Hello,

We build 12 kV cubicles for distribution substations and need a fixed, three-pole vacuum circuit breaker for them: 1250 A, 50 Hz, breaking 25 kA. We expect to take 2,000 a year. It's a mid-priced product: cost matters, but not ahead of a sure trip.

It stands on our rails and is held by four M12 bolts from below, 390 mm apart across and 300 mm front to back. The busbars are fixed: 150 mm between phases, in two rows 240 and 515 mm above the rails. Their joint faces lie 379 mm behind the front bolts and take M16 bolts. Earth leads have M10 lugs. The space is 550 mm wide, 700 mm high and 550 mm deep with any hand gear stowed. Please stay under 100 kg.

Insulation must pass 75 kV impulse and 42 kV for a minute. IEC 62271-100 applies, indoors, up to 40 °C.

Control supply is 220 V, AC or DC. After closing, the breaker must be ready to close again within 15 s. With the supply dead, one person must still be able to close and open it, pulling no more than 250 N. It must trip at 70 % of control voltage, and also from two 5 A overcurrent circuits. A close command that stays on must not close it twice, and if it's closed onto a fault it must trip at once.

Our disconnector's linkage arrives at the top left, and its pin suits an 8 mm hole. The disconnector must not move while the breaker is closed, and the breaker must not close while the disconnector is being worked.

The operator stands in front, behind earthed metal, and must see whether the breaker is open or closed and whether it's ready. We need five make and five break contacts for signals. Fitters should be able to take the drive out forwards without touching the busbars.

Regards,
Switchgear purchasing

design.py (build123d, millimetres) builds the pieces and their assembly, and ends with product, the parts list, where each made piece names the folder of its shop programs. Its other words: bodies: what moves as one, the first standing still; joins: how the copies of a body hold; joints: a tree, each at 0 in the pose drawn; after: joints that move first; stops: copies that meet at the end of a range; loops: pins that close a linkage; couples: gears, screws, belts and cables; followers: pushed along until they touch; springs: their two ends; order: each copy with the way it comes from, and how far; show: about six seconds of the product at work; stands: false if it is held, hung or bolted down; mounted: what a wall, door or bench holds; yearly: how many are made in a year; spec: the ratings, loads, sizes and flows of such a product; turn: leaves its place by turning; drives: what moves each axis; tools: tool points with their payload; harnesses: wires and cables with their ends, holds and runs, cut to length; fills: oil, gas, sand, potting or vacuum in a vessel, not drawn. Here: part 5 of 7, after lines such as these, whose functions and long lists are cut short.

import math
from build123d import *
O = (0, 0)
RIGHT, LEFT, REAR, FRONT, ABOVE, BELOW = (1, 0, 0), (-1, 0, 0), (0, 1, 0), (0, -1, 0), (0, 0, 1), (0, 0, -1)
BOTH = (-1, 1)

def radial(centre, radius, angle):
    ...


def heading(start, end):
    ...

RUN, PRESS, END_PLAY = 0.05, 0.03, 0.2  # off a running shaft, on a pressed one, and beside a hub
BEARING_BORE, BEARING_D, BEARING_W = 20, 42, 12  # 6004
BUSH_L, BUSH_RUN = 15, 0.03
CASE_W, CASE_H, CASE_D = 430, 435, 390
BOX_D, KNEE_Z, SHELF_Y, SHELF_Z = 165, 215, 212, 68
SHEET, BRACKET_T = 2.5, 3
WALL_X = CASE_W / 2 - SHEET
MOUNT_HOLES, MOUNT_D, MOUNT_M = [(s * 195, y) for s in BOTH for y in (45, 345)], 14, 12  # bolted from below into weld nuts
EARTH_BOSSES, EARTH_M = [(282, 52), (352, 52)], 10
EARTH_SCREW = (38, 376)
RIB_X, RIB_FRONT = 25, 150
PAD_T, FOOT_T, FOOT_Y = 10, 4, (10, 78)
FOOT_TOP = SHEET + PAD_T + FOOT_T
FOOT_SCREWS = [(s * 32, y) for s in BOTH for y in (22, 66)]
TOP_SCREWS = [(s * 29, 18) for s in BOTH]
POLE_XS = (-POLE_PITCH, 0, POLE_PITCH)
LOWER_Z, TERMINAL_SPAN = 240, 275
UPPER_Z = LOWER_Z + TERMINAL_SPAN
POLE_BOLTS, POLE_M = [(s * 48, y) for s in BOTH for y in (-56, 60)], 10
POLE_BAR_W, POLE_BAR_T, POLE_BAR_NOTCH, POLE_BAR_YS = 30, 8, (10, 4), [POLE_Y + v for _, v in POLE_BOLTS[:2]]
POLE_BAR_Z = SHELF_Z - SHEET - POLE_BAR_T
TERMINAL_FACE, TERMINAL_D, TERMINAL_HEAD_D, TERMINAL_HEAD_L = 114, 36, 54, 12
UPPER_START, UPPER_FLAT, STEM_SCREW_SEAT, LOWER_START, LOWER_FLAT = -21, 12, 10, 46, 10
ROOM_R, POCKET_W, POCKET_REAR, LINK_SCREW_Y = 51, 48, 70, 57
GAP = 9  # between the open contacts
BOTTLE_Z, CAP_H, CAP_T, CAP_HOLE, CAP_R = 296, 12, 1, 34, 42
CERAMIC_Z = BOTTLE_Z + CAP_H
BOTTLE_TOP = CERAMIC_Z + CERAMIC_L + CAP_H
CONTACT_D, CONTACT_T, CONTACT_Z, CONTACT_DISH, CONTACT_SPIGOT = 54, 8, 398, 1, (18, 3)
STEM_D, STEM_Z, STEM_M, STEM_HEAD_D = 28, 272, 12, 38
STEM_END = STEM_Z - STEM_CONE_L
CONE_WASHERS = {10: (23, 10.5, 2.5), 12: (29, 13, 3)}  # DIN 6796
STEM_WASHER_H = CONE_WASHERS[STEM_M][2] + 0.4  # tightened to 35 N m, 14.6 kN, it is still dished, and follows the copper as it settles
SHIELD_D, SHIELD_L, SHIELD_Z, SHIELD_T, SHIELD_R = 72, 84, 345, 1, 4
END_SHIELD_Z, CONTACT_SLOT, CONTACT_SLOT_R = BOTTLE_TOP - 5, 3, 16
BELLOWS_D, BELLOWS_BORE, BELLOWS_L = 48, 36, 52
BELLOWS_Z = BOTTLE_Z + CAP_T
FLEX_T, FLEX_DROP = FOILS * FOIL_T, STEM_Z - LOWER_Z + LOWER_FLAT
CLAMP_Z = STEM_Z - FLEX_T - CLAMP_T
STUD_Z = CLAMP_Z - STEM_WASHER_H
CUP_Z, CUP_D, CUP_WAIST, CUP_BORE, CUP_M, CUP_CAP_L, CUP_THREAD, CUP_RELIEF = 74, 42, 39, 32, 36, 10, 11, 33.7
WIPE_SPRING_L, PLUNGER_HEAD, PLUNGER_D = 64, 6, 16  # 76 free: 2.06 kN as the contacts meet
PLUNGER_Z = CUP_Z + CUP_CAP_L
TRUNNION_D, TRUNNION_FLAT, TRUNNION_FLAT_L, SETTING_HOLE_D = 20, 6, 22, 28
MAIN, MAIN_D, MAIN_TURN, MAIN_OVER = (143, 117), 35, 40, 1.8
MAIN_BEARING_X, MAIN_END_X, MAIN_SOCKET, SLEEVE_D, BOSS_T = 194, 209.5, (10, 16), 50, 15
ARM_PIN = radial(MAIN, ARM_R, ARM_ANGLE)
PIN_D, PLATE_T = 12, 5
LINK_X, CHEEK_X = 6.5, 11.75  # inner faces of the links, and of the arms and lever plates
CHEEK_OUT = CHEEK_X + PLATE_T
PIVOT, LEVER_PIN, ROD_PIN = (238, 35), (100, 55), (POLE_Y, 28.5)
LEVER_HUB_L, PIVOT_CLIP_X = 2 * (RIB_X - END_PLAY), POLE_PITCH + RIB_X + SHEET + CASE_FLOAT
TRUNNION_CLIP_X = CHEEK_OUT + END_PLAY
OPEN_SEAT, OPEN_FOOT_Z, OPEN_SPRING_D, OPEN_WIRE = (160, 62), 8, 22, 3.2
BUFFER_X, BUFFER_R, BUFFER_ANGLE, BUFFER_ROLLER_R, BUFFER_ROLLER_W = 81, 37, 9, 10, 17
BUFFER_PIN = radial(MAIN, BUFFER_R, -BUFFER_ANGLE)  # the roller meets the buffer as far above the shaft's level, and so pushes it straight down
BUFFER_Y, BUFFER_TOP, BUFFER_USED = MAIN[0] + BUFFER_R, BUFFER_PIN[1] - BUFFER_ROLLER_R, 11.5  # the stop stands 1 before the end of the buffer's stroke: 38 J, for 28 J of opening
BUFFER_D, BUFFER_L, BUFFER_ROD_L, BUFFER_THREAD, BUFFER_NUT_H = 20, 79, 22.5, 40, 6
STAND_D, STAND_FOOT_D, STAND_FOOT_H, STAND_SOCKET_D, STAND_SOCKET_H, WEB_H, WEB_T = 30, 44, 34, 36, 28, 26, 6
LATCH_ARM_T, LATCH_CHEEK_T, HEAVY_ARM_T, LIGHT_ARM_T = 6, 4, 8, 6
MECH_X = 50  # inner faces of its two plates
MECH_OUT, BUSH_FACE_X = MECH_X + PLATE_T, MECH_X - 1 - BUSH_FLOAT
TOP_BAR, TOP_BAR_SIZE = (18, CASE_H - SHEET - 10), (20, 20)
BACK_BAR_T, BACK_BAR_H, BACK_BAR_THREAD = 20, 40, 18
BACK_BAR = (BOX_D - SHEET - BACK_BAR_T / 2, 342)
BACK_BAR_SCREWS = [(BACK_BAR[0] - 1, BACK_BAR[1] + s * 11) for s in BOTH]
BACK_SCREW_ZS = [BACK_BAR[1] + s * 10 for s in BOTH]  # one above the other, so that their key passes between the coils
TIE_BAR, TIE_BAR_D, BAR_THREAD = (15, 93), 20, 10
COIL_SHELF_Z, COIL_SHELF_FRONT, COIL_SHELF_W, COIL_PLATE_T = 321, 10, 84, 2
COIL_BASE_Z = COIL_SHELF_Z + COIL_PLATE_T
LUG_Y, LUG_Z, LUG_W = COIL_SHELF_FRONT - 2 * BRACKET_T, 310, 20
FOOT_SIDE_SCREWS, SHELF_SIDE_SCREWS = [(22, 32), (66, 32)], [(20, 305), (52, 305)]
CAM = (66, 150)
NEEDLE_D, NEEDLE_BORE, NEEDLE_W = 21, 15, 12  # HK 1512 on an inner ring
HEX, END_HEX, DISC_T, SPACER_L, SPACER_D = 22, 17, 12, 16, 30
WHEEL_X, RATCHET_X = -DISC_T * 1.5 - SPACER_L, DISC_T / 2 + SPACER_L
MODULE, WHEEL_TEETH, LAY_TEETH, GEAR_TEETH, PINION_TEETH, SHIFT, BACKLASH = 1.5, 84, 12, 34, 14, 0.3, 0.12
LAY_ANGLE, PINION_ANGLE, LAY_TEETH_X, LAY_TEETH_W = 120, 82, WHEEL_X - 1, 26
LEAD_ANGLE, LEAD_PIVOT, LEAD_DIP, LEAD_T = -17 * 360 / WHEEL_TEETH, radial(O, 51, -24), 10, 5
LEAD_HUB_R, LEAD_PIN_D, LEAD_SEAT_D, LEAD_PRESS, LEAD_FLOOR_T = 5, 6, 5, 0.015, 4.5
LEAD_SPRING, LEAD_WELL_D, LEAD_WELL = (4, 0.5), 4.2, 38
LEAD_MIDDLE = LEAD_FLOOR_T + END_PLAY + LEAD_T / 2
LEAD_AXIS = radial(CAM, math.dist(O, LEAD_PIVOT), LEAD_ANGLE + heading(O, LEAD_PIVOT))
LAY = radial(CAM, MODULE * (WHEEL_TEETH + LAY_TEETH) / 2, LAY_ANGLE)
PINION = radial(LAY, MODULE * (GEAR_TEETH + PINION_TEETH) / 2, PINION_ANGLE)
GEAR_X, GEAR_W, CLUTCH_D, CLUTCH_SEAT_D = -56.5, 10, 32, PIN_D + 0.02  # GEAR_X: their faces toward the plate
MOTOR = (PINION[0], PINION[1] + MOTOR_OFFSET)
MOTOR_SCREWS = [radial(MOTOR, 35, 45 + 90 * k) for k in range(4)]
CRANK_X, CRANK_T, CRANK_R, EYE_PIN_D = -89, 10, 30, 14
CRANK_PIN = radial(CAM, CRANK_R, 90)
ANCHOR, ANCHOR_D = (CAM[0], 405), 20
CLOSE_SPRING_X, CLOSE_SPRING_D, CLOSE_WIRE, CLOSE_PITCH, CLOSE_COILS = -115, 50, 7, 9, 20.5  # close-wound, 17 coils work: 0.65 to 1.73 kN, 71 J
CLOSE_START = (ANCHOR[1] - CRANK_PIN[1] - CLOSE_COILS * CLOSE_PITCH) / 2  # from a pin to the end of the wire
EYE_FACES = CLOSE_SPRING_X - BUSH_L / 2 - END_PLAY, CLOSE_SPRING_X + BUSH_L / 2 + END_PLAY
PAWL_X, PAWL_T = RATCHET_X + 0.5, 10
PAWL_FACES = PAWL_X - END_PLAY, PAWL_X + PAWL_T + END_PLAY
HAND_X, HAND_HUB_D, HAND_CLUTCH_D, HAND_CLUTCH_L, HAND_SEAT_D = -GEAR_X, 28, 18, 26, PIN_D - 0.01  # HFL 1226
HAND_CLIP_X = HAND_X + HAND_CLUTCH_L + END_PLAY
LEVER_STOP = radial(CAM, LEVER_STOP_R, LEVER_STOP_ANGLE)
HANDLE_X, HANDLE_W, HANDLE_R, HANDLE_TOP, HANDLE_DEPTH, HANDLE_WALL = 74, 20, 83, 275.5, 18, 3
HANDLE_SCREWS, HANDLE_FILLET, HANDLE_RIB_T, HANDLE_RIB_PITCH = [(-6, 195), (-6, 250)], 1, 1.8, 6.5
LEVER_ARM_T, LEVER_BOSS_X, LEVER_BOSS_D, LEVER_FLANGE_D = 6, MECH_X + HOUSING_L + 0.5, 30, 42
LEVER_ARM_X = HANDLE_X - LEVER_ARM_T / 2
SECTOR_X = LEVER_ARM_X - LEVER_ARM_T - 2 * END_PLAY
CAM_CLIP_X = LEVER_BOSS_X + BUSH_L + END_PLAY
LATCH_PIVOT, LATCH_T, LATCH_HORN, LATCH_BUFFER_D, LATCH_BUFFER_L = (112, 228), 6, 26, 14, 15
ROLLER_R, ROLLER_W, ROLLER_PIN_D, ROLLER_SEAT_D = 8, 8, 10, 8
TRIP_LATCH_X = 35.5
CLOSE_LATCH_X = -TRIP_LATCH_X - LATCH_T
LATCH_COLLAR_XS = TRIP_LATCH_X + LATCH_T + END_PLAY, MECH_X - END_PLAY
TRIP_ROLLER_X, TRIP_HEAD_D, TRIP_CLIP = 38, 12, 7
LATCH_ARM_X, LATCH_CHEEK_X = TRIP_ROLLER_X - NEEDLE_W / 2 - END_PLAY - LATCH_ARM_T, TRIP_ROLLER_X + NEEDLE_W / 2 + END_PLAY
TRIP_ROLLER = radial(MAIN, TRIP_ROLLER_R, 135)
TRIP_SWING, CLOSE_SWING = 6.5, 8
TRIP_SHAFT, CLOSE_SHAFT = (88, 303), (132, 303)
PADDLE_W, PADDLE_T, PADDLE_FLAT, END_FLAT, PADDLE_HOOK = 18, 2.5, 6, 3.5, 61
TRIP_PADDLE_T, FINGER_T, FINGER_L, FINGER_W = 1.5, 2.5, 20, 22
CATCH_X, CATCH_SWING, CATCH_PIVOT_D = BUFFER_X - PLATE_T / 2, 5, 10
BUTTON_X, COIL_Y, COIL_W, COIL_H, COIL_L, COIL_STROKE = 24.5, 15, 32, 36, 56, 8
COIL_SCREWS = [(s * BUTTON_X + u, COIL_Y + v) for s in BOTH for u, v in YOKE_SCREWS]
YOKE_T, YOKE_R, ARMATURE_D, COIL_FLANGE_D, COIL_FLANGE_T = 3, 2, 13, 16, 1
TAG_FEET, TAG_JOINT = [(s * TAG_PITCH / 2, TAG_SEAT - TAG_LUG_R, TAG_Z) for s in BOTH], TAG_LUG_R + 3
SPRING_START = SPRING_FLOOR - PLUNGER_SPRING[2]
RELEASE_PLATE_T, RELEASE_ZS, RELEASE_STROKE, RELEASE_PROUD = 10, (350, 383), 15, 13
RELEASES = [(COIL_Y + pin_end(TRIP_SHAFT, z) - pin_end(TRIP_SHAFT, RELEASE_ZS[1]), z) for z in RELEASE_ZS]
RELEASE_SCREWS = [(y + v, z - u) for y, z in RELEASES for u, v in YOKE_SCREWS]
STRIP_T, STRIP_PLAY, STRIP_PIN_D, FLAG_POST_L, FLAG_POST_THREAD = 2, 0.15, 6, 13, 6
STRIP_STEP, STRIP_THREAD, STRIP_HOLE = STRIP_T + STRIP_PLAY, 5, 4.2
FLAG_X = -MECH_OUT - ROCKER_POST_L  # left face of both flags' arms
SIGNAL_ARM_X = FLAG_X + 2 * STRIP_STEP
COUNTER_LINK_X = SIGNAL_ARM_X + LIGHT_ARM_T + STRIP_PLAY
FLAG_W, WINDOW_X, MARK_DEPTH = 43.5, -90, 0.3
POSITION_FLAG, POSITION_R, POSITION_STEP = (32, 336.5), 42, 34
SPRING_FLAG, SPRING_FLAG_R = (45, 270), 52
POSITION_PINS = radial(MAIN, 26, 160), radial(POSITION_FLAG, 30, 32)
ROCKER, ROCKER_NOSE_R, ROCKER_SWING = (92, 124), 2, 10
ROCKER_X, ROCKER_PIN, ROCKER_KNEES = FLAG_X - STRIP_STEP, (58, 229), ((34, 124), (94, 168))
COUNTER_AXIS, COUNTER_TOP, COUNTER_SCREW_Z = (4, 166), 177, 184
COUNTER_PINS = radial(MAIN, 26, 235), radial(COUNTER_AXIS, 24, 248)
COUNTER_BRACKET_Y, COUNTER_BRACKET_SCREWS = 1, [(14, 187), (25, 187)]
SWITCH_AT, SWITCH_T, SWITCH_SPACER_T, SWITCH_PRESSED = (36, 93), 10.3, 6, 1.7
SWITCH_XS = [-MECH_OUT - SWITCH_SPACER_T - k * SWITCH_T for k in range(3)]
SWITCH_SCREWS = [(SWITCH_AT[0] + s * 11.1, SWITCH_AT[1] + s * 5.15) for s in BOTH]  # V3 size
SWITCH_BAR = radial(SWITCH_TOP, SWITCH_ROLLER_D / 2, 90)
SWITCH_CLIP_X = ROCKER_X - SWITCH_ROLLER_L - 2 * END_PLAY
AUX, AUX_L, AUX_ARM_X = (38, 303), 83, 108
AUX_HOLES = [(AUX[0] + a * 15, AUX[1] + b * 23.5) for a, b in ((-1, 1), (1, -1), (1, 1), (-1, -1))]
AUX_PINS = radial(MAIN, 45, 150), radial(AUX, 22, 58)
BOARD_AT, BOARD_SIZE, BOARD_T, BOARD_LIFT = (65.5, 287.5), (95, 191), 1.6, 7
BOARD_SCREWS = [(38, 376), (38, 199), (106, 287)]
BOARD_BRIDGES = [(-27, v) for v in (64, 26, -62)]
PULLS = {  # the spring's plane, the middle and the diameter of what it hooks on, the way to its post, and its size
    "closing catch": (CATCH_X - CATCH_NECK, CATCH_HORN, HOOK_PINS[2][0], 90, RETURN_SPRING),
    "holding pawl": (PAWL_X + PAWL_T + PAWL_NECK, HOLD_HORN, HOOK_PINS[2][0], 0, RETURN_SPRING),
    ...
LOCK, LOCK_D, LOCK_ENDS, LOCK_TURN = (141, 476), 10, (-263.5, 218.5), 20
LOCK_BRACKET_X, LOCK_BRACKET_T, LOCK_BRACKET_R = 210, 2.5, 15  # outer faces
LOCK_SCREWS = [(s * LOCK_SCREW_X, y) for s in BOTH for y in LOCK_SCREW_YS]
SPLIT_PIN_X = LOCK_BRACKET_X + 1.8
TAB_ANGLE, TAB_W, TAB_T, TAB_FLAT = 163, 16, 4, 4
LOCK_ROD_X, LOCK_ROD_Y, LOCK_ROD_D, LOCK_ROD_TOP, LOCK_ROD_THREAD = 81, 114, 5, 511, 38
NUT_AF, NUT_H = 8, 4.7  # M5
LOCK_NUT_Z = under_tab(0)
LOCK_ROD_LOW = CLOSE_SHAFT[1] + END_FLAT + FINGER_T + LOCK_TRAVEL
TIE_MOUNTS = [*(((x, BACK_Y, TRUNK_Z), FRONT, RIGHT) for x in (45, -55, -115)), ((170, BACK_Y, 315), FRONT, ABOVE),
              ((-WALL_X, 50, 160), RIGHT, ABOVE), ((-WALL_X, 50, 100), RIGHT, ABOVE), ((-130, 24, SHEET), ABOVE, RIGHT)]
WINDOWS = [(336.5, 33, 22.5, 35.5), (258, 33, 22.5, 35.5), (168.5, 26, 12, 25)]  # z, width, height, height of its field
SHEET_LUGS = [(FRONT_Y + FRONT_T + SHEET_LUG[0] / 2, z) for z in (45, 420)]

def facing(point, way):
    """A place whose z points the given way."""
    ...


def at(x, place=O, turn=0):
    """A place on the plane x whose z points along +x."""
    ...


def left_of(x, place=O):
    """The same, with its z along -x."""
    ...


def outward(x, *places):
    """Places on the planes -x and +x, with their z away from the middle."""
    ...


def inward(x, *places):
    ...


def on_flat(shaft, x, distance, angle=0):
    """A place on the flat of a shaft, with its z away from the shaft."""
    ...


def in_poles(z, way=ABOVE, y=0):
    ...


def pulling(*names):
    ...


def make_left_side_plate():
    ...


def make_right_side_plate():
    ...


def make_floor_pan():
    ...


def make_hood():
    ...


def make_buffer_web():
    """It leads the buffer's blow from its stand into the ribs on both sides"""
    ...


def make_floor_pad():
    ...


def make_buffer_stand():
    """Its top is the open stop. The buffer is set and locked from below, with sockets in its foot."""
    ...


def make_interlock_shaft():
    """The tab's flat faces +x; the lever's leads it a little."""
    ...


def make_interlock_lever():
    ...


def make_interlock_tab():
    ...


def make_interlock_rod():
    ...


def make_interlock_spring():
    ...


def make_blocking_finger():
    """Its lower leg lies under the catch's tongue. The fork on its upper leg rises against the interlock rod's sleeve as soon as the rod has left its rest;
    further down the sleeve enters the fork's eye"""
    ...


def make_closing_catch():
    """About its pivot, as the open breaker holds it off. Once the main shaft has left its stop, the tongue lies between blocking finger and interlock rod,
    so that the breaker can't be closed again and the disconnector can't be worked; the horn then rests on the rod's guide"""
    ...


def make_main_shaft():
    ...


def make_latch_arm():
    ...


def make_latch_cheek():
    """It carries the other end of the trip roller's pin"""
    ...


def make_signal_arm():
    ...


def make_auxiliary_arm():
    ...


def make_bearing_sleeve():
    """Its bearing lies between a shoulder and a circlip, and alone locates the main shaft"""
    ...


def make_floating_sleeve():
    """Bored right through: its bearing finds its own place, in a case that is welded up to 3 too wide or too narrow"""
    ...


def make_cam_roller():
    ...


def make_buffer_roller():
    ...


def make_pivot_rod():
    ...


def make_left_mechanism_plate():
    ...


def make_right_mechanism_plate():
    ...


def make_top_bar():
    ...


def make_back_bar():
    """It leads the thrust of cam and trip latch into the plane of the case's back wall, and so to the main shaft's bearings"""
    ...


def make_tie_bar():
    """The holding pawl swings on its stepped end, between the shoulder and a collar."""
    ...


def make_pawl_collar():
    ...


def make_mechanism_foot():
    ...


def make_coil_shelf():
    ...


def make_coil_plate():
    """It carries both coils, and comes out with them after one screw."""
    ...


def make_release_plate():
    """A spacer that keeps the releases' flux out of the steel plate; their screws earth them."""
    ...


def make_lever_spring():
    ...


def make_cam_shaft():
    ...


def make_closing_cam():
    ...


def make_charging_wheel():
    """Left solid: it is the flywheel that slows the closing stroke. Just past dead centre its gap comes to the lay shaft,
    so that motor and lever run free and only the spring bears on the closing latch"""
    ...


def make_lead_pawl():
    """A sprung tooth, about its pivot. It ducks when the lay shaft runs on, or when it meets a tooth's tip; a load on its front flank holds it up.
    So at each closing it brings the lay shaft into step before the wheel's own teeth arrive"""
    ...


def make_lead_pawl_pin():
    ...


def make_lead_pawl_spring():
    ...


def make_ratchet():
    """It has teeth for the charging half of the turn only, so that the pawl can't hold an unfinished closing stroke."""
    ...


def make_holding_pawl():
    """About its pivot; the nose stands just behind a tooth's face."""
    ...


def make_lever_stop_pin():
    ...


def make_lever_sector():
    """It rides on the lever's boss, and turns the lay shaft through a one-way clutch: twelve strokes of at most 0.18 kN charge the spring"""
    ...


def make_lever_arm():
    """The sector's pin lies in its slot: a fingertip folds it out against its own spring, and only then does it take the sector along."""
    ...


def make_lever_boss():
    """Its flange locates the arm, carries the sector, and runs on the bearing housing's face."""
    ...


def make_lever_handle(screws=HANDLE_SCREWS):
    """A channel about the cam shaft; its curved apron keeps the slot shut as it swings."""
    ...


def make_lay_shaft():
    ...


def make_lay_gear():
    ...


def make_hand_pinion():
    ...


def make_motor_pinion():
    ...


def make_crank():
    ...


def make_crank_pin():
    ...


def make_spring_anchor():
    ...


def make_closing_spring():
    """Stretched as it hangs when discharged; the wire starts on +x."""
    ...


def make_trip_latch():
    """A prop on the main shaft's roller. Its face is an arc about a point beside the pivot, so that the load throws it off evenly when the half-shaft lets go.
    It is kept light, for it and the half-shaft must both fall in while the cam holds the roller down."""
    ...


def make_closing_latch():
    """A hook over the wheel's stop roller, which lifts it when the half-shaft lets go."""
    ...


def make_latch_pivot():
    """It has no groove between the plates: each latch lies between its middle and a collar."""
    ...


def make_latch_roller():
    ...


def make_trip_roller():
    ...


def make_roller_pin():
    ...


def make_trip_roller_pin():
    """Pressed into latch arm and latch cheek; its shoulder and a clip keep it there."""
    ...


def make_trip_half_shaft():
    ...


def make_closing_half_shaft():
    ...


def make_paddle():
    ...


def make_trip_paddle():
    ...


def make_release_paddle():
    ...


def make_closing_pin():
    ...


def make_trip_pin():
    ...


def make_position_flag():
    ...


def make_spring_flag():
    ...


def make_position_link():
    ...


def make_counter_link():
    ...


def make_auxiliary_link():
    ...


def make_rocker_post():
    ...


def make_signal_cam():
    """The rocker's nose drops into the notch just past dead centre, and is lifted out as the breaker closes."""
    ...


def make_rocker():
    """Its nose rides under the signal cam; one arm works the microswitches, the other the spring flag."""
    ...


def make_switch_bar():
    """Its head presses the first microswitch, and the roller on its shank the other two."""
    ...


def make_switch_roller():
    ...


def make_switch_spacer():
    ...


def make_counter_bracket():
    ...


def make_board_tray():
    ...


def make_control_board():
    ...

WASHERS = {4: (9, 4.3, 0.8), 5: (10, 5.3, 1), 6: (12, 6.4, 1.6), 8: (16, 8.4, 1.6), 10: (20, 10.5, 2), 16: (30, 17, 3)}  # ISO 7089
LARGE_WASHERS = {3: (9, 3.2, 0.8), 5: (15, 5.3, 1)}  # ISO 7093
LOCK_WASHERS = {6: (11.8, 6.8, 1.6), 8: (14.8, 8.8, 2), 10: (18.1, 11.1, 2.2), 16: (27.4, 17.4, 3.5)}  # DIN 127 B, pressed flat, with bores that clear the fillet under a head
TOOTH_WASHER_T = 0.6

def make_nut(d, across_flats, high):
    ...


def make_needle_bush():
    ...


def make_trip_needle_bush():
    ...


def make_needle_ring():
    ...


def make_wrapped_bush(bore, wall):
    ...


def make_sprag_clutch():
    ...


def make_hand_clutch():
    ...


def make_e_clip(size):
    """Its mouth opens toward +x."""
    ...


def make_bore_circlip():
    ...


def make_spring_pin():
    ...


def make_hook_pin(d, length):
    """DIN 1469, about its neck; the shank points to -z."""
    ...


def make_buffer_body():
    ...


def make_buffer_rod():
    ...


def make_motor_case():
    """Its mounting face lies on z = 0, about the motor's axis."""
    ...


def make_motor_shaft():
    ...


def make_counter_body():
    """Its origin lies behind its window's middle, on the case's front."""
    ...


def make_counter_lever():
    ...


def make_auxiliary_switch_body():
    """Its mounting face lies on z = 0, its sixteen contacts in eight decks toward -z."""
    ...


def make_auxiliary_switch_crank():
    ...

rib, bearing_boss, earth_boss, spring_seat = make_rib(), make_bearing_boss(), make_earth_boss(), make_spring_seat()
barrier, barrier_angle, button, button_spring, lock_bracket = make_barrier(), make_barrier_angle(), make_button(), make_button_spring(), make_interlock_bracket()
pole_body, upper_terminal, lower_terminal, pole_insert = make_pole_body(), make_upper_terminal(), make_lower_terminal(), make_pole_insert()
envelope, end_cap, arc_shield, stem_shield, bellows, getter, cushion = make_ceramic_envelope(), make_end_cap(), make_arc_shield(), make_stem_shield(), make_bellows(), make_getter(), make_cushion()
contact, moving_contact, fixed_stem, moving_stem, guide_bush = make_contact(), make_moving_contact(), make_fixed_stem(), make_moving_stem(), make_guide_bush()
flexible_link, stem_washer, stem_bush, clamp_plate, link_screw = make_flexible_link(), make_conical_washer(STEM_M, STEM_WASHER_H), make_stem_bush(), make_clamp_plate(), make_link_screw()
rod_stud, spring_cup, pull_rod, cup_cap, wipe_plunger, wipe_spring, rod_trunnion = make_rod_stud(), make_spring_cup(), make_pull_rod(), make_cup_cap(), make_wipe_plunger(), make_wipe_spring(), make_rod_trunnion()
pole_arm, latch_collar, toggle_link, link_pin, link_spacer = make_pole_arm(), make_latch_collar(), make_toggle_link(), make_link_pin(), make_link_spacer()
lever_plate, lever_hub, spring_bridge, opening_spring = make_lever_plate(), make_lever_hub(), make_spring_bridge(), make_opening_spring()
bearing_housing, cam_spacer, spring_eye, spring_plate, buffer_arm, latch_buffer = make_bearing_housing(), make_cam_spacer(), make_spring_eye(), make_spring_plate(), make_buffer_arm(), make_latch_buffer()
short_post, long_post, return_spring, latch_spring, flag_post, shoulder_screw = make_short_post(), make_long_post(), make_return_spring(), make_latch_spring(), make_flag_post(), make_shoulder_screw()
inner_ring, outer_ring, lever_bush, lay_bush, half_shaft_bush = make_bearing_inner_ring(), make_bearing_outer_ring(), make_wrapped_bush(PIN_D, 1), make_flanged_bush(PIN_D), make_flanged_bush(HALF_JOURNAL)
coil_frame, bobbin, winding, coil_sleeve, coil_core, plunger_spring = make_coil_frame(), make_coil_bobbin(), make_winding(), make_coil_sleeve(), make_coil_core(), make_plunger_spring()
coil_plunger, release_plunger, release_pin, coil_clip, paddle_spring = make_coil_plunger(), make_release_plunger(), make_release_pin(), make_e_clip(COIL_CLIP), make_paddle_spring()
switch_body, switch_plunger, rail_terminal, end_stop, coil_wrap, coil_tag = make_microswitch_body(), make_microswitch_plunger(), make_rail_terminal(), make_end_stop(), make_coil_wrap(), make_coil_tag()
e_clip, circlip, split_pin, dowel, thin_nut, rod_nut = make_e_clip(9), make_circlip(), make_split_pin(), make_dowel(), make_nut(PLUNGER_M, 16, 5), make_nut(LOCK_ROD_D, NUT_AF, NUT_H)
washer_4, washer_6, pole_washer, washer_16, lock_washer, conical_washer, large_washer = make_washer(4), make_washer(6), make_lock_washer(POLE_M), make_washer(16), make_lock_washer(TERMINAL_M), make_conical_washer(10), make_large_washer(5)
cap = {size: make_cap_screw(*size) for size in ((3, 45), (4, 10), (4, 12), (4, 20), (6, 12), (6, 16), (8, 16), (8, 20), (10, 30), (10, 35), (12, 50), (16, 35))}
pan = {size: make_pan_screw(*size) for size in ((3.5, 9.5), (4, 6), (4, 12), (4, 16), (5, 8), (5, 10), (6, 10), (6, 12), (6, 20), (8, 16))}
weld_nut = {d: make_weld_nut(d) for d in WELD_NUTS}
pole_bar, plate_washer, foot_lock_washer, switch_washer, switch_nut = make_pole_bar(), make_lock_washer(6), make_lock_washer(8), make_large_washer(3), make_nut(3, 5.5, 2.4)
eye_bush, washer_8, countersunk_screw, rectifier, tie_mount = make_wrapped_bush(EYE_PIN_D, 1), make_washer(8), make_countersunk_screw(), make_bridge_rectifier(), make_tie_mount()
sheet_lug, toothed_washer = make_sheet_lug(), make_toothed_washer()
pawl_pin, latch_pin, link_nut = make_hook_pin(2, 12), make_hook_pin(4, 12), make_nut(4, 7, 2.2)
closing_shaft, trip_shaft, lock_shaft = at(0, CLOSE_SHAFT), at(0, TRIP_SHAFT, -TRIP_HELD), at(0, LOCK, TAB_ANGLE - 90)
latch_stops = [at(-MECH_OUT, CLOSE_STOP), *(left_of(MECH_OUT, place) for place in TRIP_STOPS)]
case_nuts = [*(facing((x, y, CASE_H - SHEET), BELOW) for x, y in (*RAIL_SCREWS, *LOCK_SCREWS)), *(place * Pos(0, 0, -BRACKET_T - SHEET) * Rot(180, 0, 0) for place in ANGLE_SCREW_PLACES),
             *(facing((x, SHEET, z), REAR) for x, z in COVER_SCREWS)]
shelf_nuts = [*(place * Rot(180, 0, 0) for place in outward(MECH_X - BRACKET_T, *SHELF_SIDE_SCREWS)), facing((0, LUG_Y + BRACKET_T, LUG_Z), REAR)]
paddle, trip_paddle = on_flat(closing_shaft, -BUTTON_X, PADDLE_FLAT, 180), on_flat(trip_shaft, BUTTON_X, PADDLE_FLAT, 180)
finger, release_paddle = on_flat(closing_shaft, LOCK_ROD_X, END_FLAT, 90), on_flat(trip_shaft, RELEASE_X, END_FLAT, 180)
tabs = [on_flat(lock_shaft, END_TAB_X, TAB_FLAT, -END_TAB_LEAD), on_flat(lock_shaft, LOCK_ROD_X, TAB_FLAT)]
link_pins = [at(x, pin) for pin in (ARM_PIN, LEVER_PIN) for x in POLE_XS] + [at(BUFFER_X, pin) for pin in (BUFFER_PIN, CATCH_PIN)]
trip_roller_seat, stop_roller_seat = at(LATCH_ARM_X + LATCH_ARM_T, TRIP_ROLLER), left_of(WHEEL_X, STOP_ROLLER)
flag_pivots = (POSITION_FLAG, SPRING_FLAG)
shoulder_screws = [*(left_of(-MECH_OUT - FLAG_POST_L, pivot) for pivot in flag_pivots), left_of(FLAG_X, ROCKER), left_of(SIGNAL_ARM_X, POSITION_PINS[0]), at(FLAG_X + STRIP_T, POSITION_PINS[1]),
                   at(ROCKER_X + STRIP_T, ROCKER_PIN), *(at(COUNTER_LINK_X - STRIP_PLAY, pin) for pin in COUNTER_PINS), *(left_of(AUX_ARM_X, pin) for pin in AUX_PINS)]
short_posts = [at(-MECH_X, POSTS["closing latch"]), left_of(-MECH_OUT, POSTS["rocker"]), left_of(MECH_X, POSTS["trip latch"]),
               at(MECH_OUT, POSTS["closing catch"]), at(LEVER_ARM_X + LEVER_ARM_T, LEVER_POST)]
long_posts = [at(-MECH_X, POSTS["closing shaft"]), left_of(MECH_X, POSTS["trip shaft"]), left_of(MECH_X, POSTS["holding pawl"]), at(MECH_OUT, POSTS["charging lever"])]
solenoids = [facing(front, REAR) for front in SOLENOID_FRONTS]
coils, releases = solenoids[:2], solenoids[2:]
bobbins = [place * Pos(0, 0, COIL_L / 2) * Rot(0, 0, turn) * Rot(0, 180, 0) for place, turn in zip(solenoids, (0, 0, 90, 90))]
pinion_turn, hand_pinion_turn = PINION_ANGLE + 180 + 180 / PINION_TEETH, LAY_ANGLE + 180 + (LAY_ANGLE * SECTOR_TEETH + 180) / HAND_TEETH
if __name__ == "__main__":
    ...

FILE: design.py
    assembly = Compound(children=[
        Pos() * make_floor_pan(),  # Floor pan-1
        Pos() * make_hood(),  # Hood-1
        at(-CASE_W / 2) * make_left_side_plate(),  # Left side plate-1
        at(WALL_X) * make_right_side_plate(),  # Right side plate-1
        *[at(x + u) * rib for x in POLE_XS for u in (-RIB_X - SHEET, RIB_X)],  # Rib
        *[at(x, MAIN) * bearing_boss for x in (-WALL_X, WALL_X - BOSS_T)],  # Bearing boss
        Pos(0, 0, SHEET) * make_floor_pad(),  # Floor pad-1
        *[place * earth_boss for place in outward(CASE_W / 2, *EARTH_BOSSES)],  # Earth boss
        *[place * sheet_lug for place in outward(CASE_W / 2, *SHEET_LUGS)],  # Sheet lug
        *[Pos(x, OPEN_SEAT[0], SHEET) * spring_seat for x in POLE_XS],  # Spring seat
        Pos(BUFFER_X, BUFFER_Y, SHEET) * make_buffer_stand(),  # Buffer stand-1
        Pos(0, BUFFER_Y - STAND_FOOT_D / 2, SHEET) * Rot(90, 0, 0) * make_buffer_web(),  # Buffer web-1
        *[Pos(0, y, POLE_BAR_Z) * pole_bar for y in POLE_BAR_YS],  # Pole bar
        *[place * weld_nut[5] for place in case_nuts],  # Case weld nut
        *[Pos(*place, SHEET) * weld_nut[MOUNT_M] for place in MOUNT_HOLES],  # Mounting nut
        Pos(BUFFER_X, BUFFER_Y, BUFFER_TOP + BUFFER_USED - BUFFER_ROD_L) * make_buffer_body(),  # Buffer body-1
        Pos(BUFFER_X, BUFFER_Y, BUFFER_TOP - BUFFER_ROD_L) * make_buffer_rod(),  # Buffer rod-1
        facing((BUFFER_X, BUFFER_Y, SHEET + STAND_SOCKET_H), BELOW) * make_nut(BUFFER_D, 24, BUFFER_NUT_H),  # Buffer nut-1
        left_of(WALL_X, EARTH_SCREW) * toothed_washer,  # Earth lock washer-1
        left_of(WALL_X - TOOTH_WASHER_T, EARTH_SCREW) * pan[5, 8],  # Earth screw-1

        *[place * pole_body for place in in_poles(0)],  # Pole body
        *[place * upper_terminal for place in in_poles(UPPER_Z)],  # Upper terminal
        *[place * lower_terminal for place in in_poles(LOWER_Z)],  # Lower terminal
        *[place * Pos(bolt) * pole_insert for place in in_poles(SHELF_Z) for bolt in POLE_BOLTS],  # Pole insert
        *[Pos(bolt) * place * pole_washer for place in in_poles(POLE_BAR_Z, BELOW) for bolt in POLE_BOLTS],  # Pole washer
        *[Pos(bolt) * place * cap[10, 30] for place in in_poles(POLE_BAR_Z - LOCK_WASHERS[POLE_M][2], BELOW) for bolt in POLE_BOLTS],  # Pole screw
        *[place * cushion for place in in_poles(CERAMIC_Z)],  # Cushion
        *[place * envelope for place in in_poles(CERAMIC_Z)],  # Ceramic envelope
        *[place * end_cap for place in in_poles(BOTTLE_Z) + in_poles(BOTTLE_TOP, BELOW)],  # End cap
        *[place * arc_shield for place in in_poles(SHIELD_Z + SHIELD_L, BELOW)],  # Arc shield
        *[place * fixed_stem for place in in_poles(CONTACT_Z + CONTACT_T)],  # Fixed stem
        *[place * contact for place in in_poles(CONTACT_Z)],  # Contact
        *[place * moving_contact for place in in_poles(CONTACT_Z - GAP, BELOW)],  # Moving contact
        *[place * moving_stem for place in in_poles(STEM_Z)],  # Moving stem
        *[place * stem_bush for place in in_poles(STEM_END) + in_poles(UPPER_Z - UPPER_FLAT, BELOW)],  # Stem bush
        *[place * bellows for place in in_poles(BELLOWS_Z)],  # Bellows
        *[place * stem_shield for place in in_poles(BELLOWS_Z + BELLOWS_L + SHIELD_T, BELOW)],  # Bellows shield
        *[place * stem_shield for place in in_poles(END_SHIELD_Z, BELOW)],  # End shield
        *[place * getter for place in in_poles(BOTTLE_TOP - CAP_T, BELOW)],  # Getter
        *[place * guide_bush for place in in_poles(BOTTLE_Z)],  # Guide bush
        *[place * stem_washer for place in in_poles(STUD_Z) + in_poles(UPPER_Z + STEM_SCREW_SEAT)],  # Stem washer
        *[place * cap[12, 50] for place in in_poles(UPPER_Z + STEM_SCREW_SEAT + STEM_WASHER_H)],  # Stem screw
        *[place * flexible_link for place in in_poles(STEM_Z - FLEX_T / 2)],  # Flexible link
        *[place * clamp_plate for place in in_poles(CLAMP_Z)],  # Clamp plate
        *[place * conical_washer for place in in_poles(LOWER_Z - LOWER_FLAT - FLEX_T, BELOW, LINK_SCREW_Y)],  # Conical washer
        *[place * link_screw for place in in_poles(LOWER_Z - LOWER_FLAT - FLEX_T - CONE_WASHERS[10][2], BELOW, LINK_SCREW_Y)],  # Link screw
        *[place * rod_stud for place in in_poles(STUD_Z)],  # Rod stud
        *[place * pull_rod for place in in_poles(CUP_Z)],  # Pull rod
        *[place * spring_cup for place in in_poles(CUP_Z)],  # Spring cup
        *[place * cup_cap for place in in_poles(CUP_Z)],  # Cup cap
        *[place * wipe_spring for place in in_poles(PLUNGER_Z + PLUNGER_HEAD)],  # Wipe spring
        *[place * wipe_plunger for place in in_poles(PLUNGER_Z)],  # Wipe plunger
        *[at(x, ROD_PIN) * rod_trunnion for x in POLE_XS],  # Rod trunnion
        *[Pos(x, 0, 0) * place * circlip for x in POLE_XS for place in outward(TRUNNION_CLIP_X, ROD_PIN)],  # Trunnion circlip
        *[place * thin_nut for place in in_poles(ROD_PIN[1] - TRUNNION_FLAT, BELOW)],  # Trunnion nut
        *[place * washer_16 for z in (LOWER_Z, UPPER_Z) for place in in_poles(z, REAR, TERMINAL_FACE)],  # Terminal washer
        *[place * lock_washer for z in (LOWER_Z, UPPER_Z) for place in in_poles(z, REAR, TERMINAL_FACE + WASHERS[16][2])],  # Terminal lock washer
        *[place * cap[16, 35] for z in (LOWER_Z, UPPER_Z) for place in in_poles(z, REAR, TERMINAL_FACE + WASHERS[16][2] + LOCK_WASHERS[16][2])],  # Terminal bolt

        at(0, MAIN) * make_main_shaft(),  # Main shaft-1
        *[at(x + u, MAIN) * pole_arm for x in POLE_XS for u in (-CHEEK_OUT, CHEEK_X)],  # Pole arm
        at(LATCH_ARM_X, MAIN) * make_latch_arm(),  # Latch arm-1
        at(LATCH_CHEEK_X, MAIN) * make_latch_cheek(),  # Latch cheek-1
        at(SIGNAL_ARM_X, MAIN) * make_signal_arm(),  # Signal arm-1
        at(AUX_ARM_X, MAIN) * make_auxiliary_arm(),  # Auxiliary arm-1
        *[at(BUFFER_X + u, MAIN) * buffer_arm for u in (-CHEEK_OUT, CHEEK_OUT - HEAVY_ARM_T)],  # Buffer arm
        at(BUFFER_X, BUFFER_PIN) * make_buffer_roller(),  # Buffer roller-1
        at(BUFFER_X - BUSH_L / 2, BUFFER_PIN) * lever_bush,  # Buffer roller bush-1
        left_of(-CASE_W / 2, MAIN) * make_floating_sleeve(),  # Floating sleeve-1

        at(CASE_W / 2, MAIN) * make_bearing_sleeve(),  # Bearing sleeve-1
        at(MAIN_BEARING_X + BEARING_W, MAIN) * make_bore_circlip(),  # Sleeve circlip-1
        *[place * outer_ring for place in outward(MAIN_BEARING_X, MAIN) + outward(MECH_X, CAM)],  # Bearing outer ring
        *[place * inner_ring for place in outward(MAIN_BEARING_X, MAIN) + outward(MECH_X, CAM)],  # Bearing inner ring
        *[place * circlip for place in outward(MAIN_BEARING_X + BEARING_W, MAIN)],  # Main shaft circlip
        *[at(x + u, ARM_PIN, heading(ARM_PIN, LEVER_PIN)) * toggle_link for u in (-LINK_X - PLATE_T, LINK_X) for x in POLE_XS],  # Toggle link
        *[place * link_pin for place in link_pins],  # Link pin
        *[place * facing((0, 0, -CHEEK_OUT - END_PLAY), BELOW) * e_clip for place in link_pins],  # Link clip
        *[at(x, pin) * link_spacer for pin, xs in ((LEVER_PIN, POLE_XS), (ARM_PIN, POLE_XS[::2])) for x in xs],  # Link spacer
        at(0, ARM_PIN) * make_cam_roller(),  # Cam roller-1
        at(-NEEDLE_W / 2, ARM_PIN) * make_needle_bush(),  # Needle bush-1
        at(-NEEDLE_W / 2, ARM_PIN) * make_needle_ring(),  # Needle ring-1
        *[at(x + u, PIVOT) * lever_plate for u in (-CHEEK_OUT, CHEEK_X) for x in POLE_XS],  # Lever plate
        *[at(x, PIVOT) * lever_hub for x in POLE_XS],  # Lever hub
        *[at(x + u, PIVOT) * lever_bush for u in (-LEVER_HUB_L / 2, LEVER_HUB_L / 2 - BUSH_L) for x in POLE_XS],  # Lever bush
        *[Pos(x, *OPEN_SEAT) * spring_bridge for x in POLE_XS],  # Spring bridge
        *[Pos(x, OPEN_SEAT[0], OPEN_FOOT_Z) * opening_spring for x in POLE_XS],  # Opening spring
        at(0, PIVOT) * make_pivot_rod(),  # Pivot rod-1
        *[place * e_clip for place in outward(PIVOT_CLIP_X, PIVOT)],  # Pivot clip

        at(-MECH_OUT) * make_left_mechanism_plate(),  # Left mechanism plate-1
        at(MECH_X) * make_right_mechanism_plate(),  # Right mechanism plate-1
        *[place * bearing_housing for place in outward(MECH_X, CAM)],  # Bearing housing
        Pos(0, *TOP_BAR) * make_top_bar(),  # Top bar-1
        Pos(0, *BACK_BAR) * make_back_bar(),  # Back bar-1
        *[place * cap[8, 20] for place in outward(MECH_OUT, *BACK_BAR_SCREWS)],  # Back bar screw
        *[facing((0, BOX_D, z), REAR) * weld_nut[10] for z in BACK_SCREW_ZS],  # Back nut
        *[facing((0, BACK_BAR[0] - BACK_BAR_T / 2, z), FRONT) * cap[10, 35] for z in BACK_SCREW_ZS],  # Back screw
        at(0, TIE_BAR) * make_tie_bar(),  # Tie bar-1
        Pos() * make_mechanism_foot(),  # Mechanism foot-1
        Pos(0, 0, COIL_SHELF_Z) * make_coil_shelf(),  # Coil shelf-1
        *[place * cap[6, 12] for place in outward(MECH_OUT, TOP_BAR, TIE_BAR)],  # Bar screw
        *[place * Rot(180, 0, 0) * weld_nut[6] for place in outward(MECH_X - FOOT_T, *FOOT_SIDE_SCREWS)],  # Foot weld nut
        *[place * weld_nut[6] for place in shelf_nuts],  # Shelf weld nut
        *[place * plate_washer for place in outward(MECH_OUT, *FOOT_SIDE_SCREWS, *SHELF_SIDE_SCREWS)],  # Plate washer
        *[place * cap[6, 16] for place in outward(MECH_OUT + LOCK_WASHERS[6][2], *FOOT_SIDE_SCREWS, *SHELF_SIDE_SCREWS)],  # Plate screw
        *[Pos(x, y, FOOT_TOP) * washer_8 for x, y in FOOT_SCREWS],  # Foot washer
        *[Pos(x, y, FOOT_TOP + WASHERS[8][2]) * foot_lock_washer for x, y in FOOT_SCREWS],  # Foot lock washer
        *[Pos(x, y, FOOT_TOP + WASHERS[8][2] + LOCK_WASHERS[8][2]) * cap[8, 16] for x, y in FOOT_SCREWS],  # Foot screw
        *[Pos(x, y, CASE_H) * washer_8 for x, y in TOP_SCREWS],  # Top washer
        *[Pos(x, y, CASE_H + WASHERS[8][2]) * pan[8, 16] for x, y in TOP_SCREWS],  # Top screw
        *[place * short_post for place in short_posts],  # Short post
        *[place * long_post for place in long_posts],  # Long post
        *[place * pawl_pin for place in (left_of(*PULLS["closing catch"][:2]), at(*PULLS["holding pawl"][:2]))],  # Pawl hook pin
        at(*PULLS["rocker"][:2]) * make_hook_pin(2, 6),  # Rocker hook pin-1
        *[place * latch_pin for place in (at(*PULLS["closing latch"][:2]), left_of(*PULLS["trip latch"][:2]))],  # Latch hook pin
        *[place * return_spring for place in pulling("closing catch", "holding pawl", "rocker")],  # Return spring
        pulling("closing shaft")[0] * paddle_spring,  # Closing paddle spring-1
        pulling("trip shaft")[0] * paddle_spring,  # Paddle spring-1
        *[place * latch_spring for place in pulling("closing latch", "trip latch")],  # Latch spring
        pulling("charging lever")[0] * make_lever_spring(),  # Lever spring-1

        at(0, CAM) * make_cam_shaft(),  # Cam shaft-1
        *[at(x, CAM) * cam_spacer for x in (-MECH_X, WHEEL_X + DISC_T, DISC_T / 2, RATCHET_X + DISC_T)],  # Cam spacer
        at(WHEEL_X, CAM) * make_charging_wheel(),  # Charging wheel-1
        at(WHEEL_X + LEAD_FLOOR_T + END_PLAY, LEAD_AXIS, LEAD_ANGLE) * make_lead_pawl(),  # Lead pawl-1
        at(WHEEL_X + LEAD_FLOOR_T, LEAD_AXIS) * make_lead_pawl_pin(),  # Lead pawl pin-1
        facing((WHEEL_X + LEAD_MIDDLE, *radial(CAM, LEAD_WELL, LEAD_ANGLE)), (0, *radial(O, 1, LEAD_ANGLE))) * make_lead_pawl_spring(),  # Lead pawl spring-1
        at(-DISC_T / 2, CAM) * make_closing_cam(),  # Closing cam-1
        at(RATCHET_X, CAM) * make_ratchet(),  # Ratchet-1
        at(CRANK_X + CRANK_T, CAM) * make_signal_cam(),  # Signal cam-1
        at(CRANK_X, CAM) * make_crank(),  # Crank-1
        facing((CRANK_X + CRANK_T / 2, CAM[0] + 14, CAM[1]), REAR) * make_spring_pin(),  # Crank cross pin-1
        at(0, CRANK_PIN) * make_crank_pin(),  # Crank pin-1
        at(0, ANCHOR) * make_spring_anchor(),  # Spring anchor-1
        *[place * circlip for place in outward(MECH_OUT + END_PLAY, ANCHOR)],  # Anchor circlip
        *[at(CLOSE_SPRING_X, pin) * spring_eye for pin in (CRANK_PIN, ANCHOR)],  # Spring eye
        *[at(CLOSE_SPRING_X - BUSH_L / 2, pin) * eye_bush for pin in (CRANK_PIN, ANCHOR)],  # Eye bush
        *[left_of(EYE_FACES[0], pin) * e_clip for pin in (CRANK_PIN, ANCHOR)],  # Eye clip
        *[place * spring_plate for place in (at(CLOSE_SPRING_X - PLATE_T / 2, CRANK_PIN), left_of(CLOSE_SPRING_X + PLATE_T / 2, ANCHOR))],  # Spring plate
        Pos(CLOSE_SPRING_X, *radial(CRANK_PIN, CLOSE_START, 90)) * make_closing_spring(),  # Closing spring-1
        at(0, LAY, 180 / LAY_TEETH) * make_lay_shaft(),  # Lay shaft-1
        *[place * lay_bush for place in inward(MECH_X, LAY)],  # Lay bush
        at(GEAR_X, LAY, PINION_ANGLE) * make_lay_gear(),  # Lay gear-1
        left_of(GEAR_X, LAY) * make_sprag_clutch(),  # Sprag clutch-1
        left_of(GEAR_X - GEAR_W - END_PLAY, LAY) * e_clip,  # Lay clip-1
        at(-MECH_X, MOTOR) * make_motor_case(),  # Motor case-1
        at(-MECH_X, PINION, pinion_turn) * make_motor_shaft(),  # Motor shaft-1
        at(GEAR_X, PINION, pinion_turn) * make_motor_pinion(),  # Motor pinion-1
        *[left_of(-MECH_OUT, place) * cap[4, 12] for place in MOTOR_SCREWS],  # Motor screw
        at(0, LAY, hand_pinion_turn) * make_hand_pinion(),  # Hand pinion-1
        at(HAND_X, LAY) * make_hand_clutch(),  # Hand clutch-1
        at(HAND_CLIP_X, LAY) * e_clip,  # Lay clip-2
        at(0, LEVER_STOP) * make_lever_stop_pin(),  # Lever stop pin-1
        at(PAWL_X, TIE_BAR) * make_holding_pawl(),  # Holding pawl-1
        at((PAWL_FACES[1] + MECH_X) / 2, TIE_BAR) * make_pawl_collar(),  # Pawl collar-1
        at(LEVER_ARM_X, CAM) * make_lever_arm(),  # Lever arm-1
        at(SECTOR_X, CAM) * make_lever_sector(),  # Lever sector-1
        at(LEVER_BOSS_X, CAM) * make_lever_boss(),  # Lever boss-1
        at(LEVER_BOSS_X, CAM) * make_wrapped_bush(BEARING_BORE, 1.5),  # Boss bush-1
        at(CAM_CLIP_X, CAM) * circlip,  # Cam shaft circlip-1
        at(HANDLE_X, CAM) * make_lever_handle(),  # Lever handle-1
        *[left_of(HANDLE_X - HANDLE_W / 2, place) * countersunk_screw for place in HANDLE_SCREWS],  # Handle screw

        at(0, LATCH_PIVOT) * make_latch_pivot(),  # Latch pivot-1
        at(CLOSE_LATCH_X, LATCH_PIVOT) * make_closing_latch(),  # Closing latch-1
        at(TRIP_LATCH_X, LATCH_PIVOT, -TRIP_SWING) * make_trip_latch(),  # Trip latch-1
        *[place * latch_collar for place in outward(sum(LATCH_COLLAR_XS) / 2, LATCH_PIVOT)],  # Latch collar
        *[place * dowel for place in latch_stops],  # Latch dowel
        *[place * Pos(0, 0, PLATE_T) * latch_buffer for place in latch_stops],  # Latch buffer
        stop_roller_seat * make_roller_pin(),  # Roller pin-1
        stop_roller_seat * Pos(0, 0, END_PLAY + ROLLER_W / 2) * make_latch_roller(),  # Latch roller-1
        trip_roller_seat * make_trip_roller_pin(),  # Trip roller pin-1
        left_of(LATCH_ARM_X, TRIP_ROLLER) * make_e_clip(TRIP_CLIP),  # Trip roller clip-1
        trip_roller_seat * Pos(0, 0, END_PLAY) * make_trip_needle_bush(),  # Trip needle bush-1
        trip_roller_seat * Pos(0, 0, END_PLAY + NEEDLE_W / 2) * make_trip_roller(),  # Trip roller-1
        at(CATCH_X, LATCH_PIVOT) * make_closing_catch(),  # Closing catch-1
        *[place * e_clip for place in (left_of(CATCH_X - END_PLAY, LATCH_PIVOT), at(CATCH_X + PLATE_T + END_PLAY, LATCH_PIVOT))],  # Catch clip
        closing_shaft * make_closing_half_shaft(),  # Closing half shaft-1
        trip_shaft * make_trip_half_shaft(),  # Trip half shaft-1
        *[place * half_shaft_bush for place in inward(MECH_X, CLOSE_SHAFT, TRIP_SHAFT)],  # Half shaft bush
        paddle * make_paddle(),  # Paddle-1
        trip_paddle * make_trip_paddle(),  # Trip paddle-1
        finger * make_blocking_finger(),  # Blocking finger-1
        release_paddle * make_release_paddle(),  # Release paddle-1
        *[place * Pos(0, 0, thick) * cap[4, 10] for place, thick in ((paddle, PADDLE_T), (trip_paddle, TRIP_PADDLE_T), (finger, FINGER_T), (release_paddle, TRIP_PADDLE_T))],  # Paddle screw
        Pos(0, 0, COIL_SHELF_Z) * make_coil_plate(),  # Coil plate-1
        facing((0, LUG_Y - COIL_PLATE_T, LUG_Z), FRONT) * washer_6,  # Coil plate washer-1
        facing((0, LUG_Y - COIL_PLATE_T - WASHERS[6][2], LUG_Z), FRONT) * pan[6, 12],  # Coil plate screw-1
        *[Pos(s * BUTTON_X, COIL_Y, COIL_BASE_Z) * coil_frame for s in BOTH],  # Coil frame
        *[place * bobbin for place in bobbins],  # Coil bobbin
        *[place * coil_wrap for place in bobbins],  # Coil wrap
        *[place * facing(foot, FRONT) * coil_tag for place in bobbins for foot in TAG_FEET],  # Coil tag
        *[place * winding for place in bobbins[:2]],  # Coil winding
        *[place * coil_sleeve for place in solenoids],  # Coil sleeve
        *[place * coil_core for place in solenoids],  # Coil core
        *[place * coil_plunger for place in coils],  # Coil plunger
        coils[0] * make_closing_pin(),  # Closing pin-1
        coils[1] * make_trip_pin(),  # Trip pin-1
        *[place * Pos(0, 0, SPRING_START) * plunger_spring for place in solenoids],  # Plunger spring
        *[place * Pos(0, 0, COIL_L + COIL_FLANGE_T) * coil_clip for place in solenoids],  # Coil clip
        *[facing((x, y, COIL_SHELF_Z), BELOW) * pan[4, 6] for x, y in COIL_SCREWS],  # Coil screw
        at(MECH_OUT) * make_release_plate(),  # Release plate-1
        *[at(MECH_OUT + RELEASE_PLATE_T, place, -90) * coil_frame for place in RELEASES],  # Release frame
        *[place * winding for place in bobbins[2:]],  # Release winding
        *[place * release_plunger for place in releases],  # Release plunger
        *[place * release_pin for place in releases],  # Release pin
        *[left_of(MECH_X, place) * washer_4 for place in RELEASE_SCREWS],  # Release washer
        *[left_of(MECH_X - WASHERS[4][2], place) * cap[4, 20] for place in RELEASE_SCREWS],  # Release screw

        *[left_of(-MECH_OUT, pivot) * flag_post for pivot in flag_pivots],  # Flag post
        at(FLAG_X, POSITION_FLAG) * make_position_flag(),  # Position flag-1
        at(FLAG_X, SPRING_FLAG) * make_spring_flag(),  # Spring flag-1
        left_of(-MECH_OUT, ROCKER) * make_rocker_post(),  # Rocker post-1
        at(ROCKER_X, ROCKER) * make_rocker(),  # Rocker-1
        at(0, SWITCH_BAR) * make_switch_bar(),  # Switch bar-1
        at((SWITCH_CLIP_X + ROCKER_X) / 2, SWITCH_BAR) * make_switch_roller(),  # Switch roller-1
        left_of(SWITCH_CLIP_X, SWITCH_BAR) * make_e_clip(4),  # Roller clip-1
        at(FLAG_X + STRIP_STEP, POSITION_PINS[0]) * make_position_link(),  # Position link-1
        at(COUNTER_LINK_X, COUNTER_PINS[0]) * make_counter_link(),  # Counter link-1
        at(AUX_ARM_X - STRIP_STEP, AUX_PINS[0]) * make_auxiliary_link(),  # Auxiliary link-1
        *[place * shoulder_screw for place in shoulder_screws],  # Shoulder screw
        *[left_of(x, pin) * link_nut for x, pin in ((FLAG_X, POSITION_PINS[1]), (ROCKER_X, ROCKER_PIN), (COUNTER_LINK_X - STRIP_STEP, COUNTER_PINS[1]))],  # Link nut
        at(SWITCH_XS[0], SWITCH_AT) * make_switch_spacer(),  # Switch spacer-1
        *[at(x, SWITCH_AT) * Rot(0, 180, 0) * switch_body for x in SWITCH_XS],  # Microswitch body
        *[Pos(0, 0, -SWITCH_PRESSED) * at(x, SWITCH_AT) * Rot(0, 180, 0) * switch_plunger for x in SWITCH_XS],  # Microswitch plunger
        *[left_of(SWITCH_XS[-1] - SWITCH_T, place) * cap[3, 45] for place in SWITCH_SCREWS],  # Microswitch screw
        *[at(-MECH_X, place) * switch_washer for place in SWITCH_SCREWS],  # Microswitch washer
        *[at(LARGE_WASHERS[3][2] - MECH_X, place) * switch_nut for place in SWITCH_SCREWS],  # Microswitch nut
        Pos(0, 0, COUNTER_TOP) * make_counter_bracket(),  # Counter bracket-1
        *[at(STRIP_T - MECH_X, place) * pan[4, 6] for place in COUNTER_BRACKET_SCREWS],  # Counter bracket screw
        Pos(WINDOW_X, 0, WINDOWS[2][0]) * make_counter_body(),  # Counter body-1
        at(COUNTER_LINK_X - STRIP_PLAY, COUNTER_AXIS) * make_counter_lever(),  # Counter lever-1
        facing((WINDOW_X, COUNTER_BRACKET_Y - 2, COUNTER_SCREW_Z), FRONT) * pan[4, 6],  # Counter screw-1
        at(WALL_X, AUX) * make_auxiliary_switch_body(),  # Auxiliary switch body-1
        at(AUX_ARM_X, AUX) * make_auxiliary_switch_crank(),  # Auxiliary switch crank-1
        *[at(CASE_W / 2, place) * pan[4, 12] for place in AUX_HOLES[:2]],  # Auxiliary switch screw
        at(-WALL_X, BOARD_AT) * make_board_tray(),  # Board tray-1
        at(BOARD_LIFT - WALL_X, BOARD_AT) * make_control_board(),  # Control board-1
        *[at(BOARD_LIFT + BOARD_T - WALL_X, place) * pan[4, 12] for place in BOARD_SCREWS],  # Board screw
        *[at(BOARD_LIFT + BOARD_T - WALL_X, BOARD_AT) * Pos(place) * rectifier for place in BOARD_BRIDGES],  # Bridge rectifier
        *[Plane(foot, x_dir=along, z_dir=way).location * tie_mount for foot, way, along in TIE_MOUNTS],  # Tie mount

        *[Pos(s * LOCK_BRACKET_X, LOCK[0], CASE_H) * Rot(0, 0, 90 - 90 * s) * lock_bracket for s in BOTH],  # Interlock bracket
        *[Pos(x, y, CASE_H + LOCK_BRACKET_T) * pan[5, 10] for x, y in LOCK_SCREWS],  # Interlock bracket screw
        lock_shaft * make_interlock_shaft(),  # Interlock shaft-1
        *[on_flat(lock_shaft, s * SPLIT_PIN_X, 0) * split_pin for s in BOTH],  # Split pin
        tabs[0] * make_interlock_lever(),  # Interlock lever-1
        tabs[1] * make_interlock_tab(),  # Interlock tab-1
        *[place * Pos(0, 0, TAB_T) * pan[4, 16] for place in tabs],  # Tab screw
        Pos(LOCK_ROD_X, LOCK_ROD_Y, LOCK_ROD_LOW) * make_interlock_rod(),  # Interlock rod-1
        *[Pos(LOCK_ROD_X, LOCK_ROD_Y, LOCK_NUT_Z - k * NUT_H) * Rot(0, 0, 30) * rod_nut for k in (1, 2)],  # Rod nut
        Pos(LOCK_ROD_X, LOCK_ROD_Y, CASE_H) * make_interlock_spring(),  # Interlock spring-1
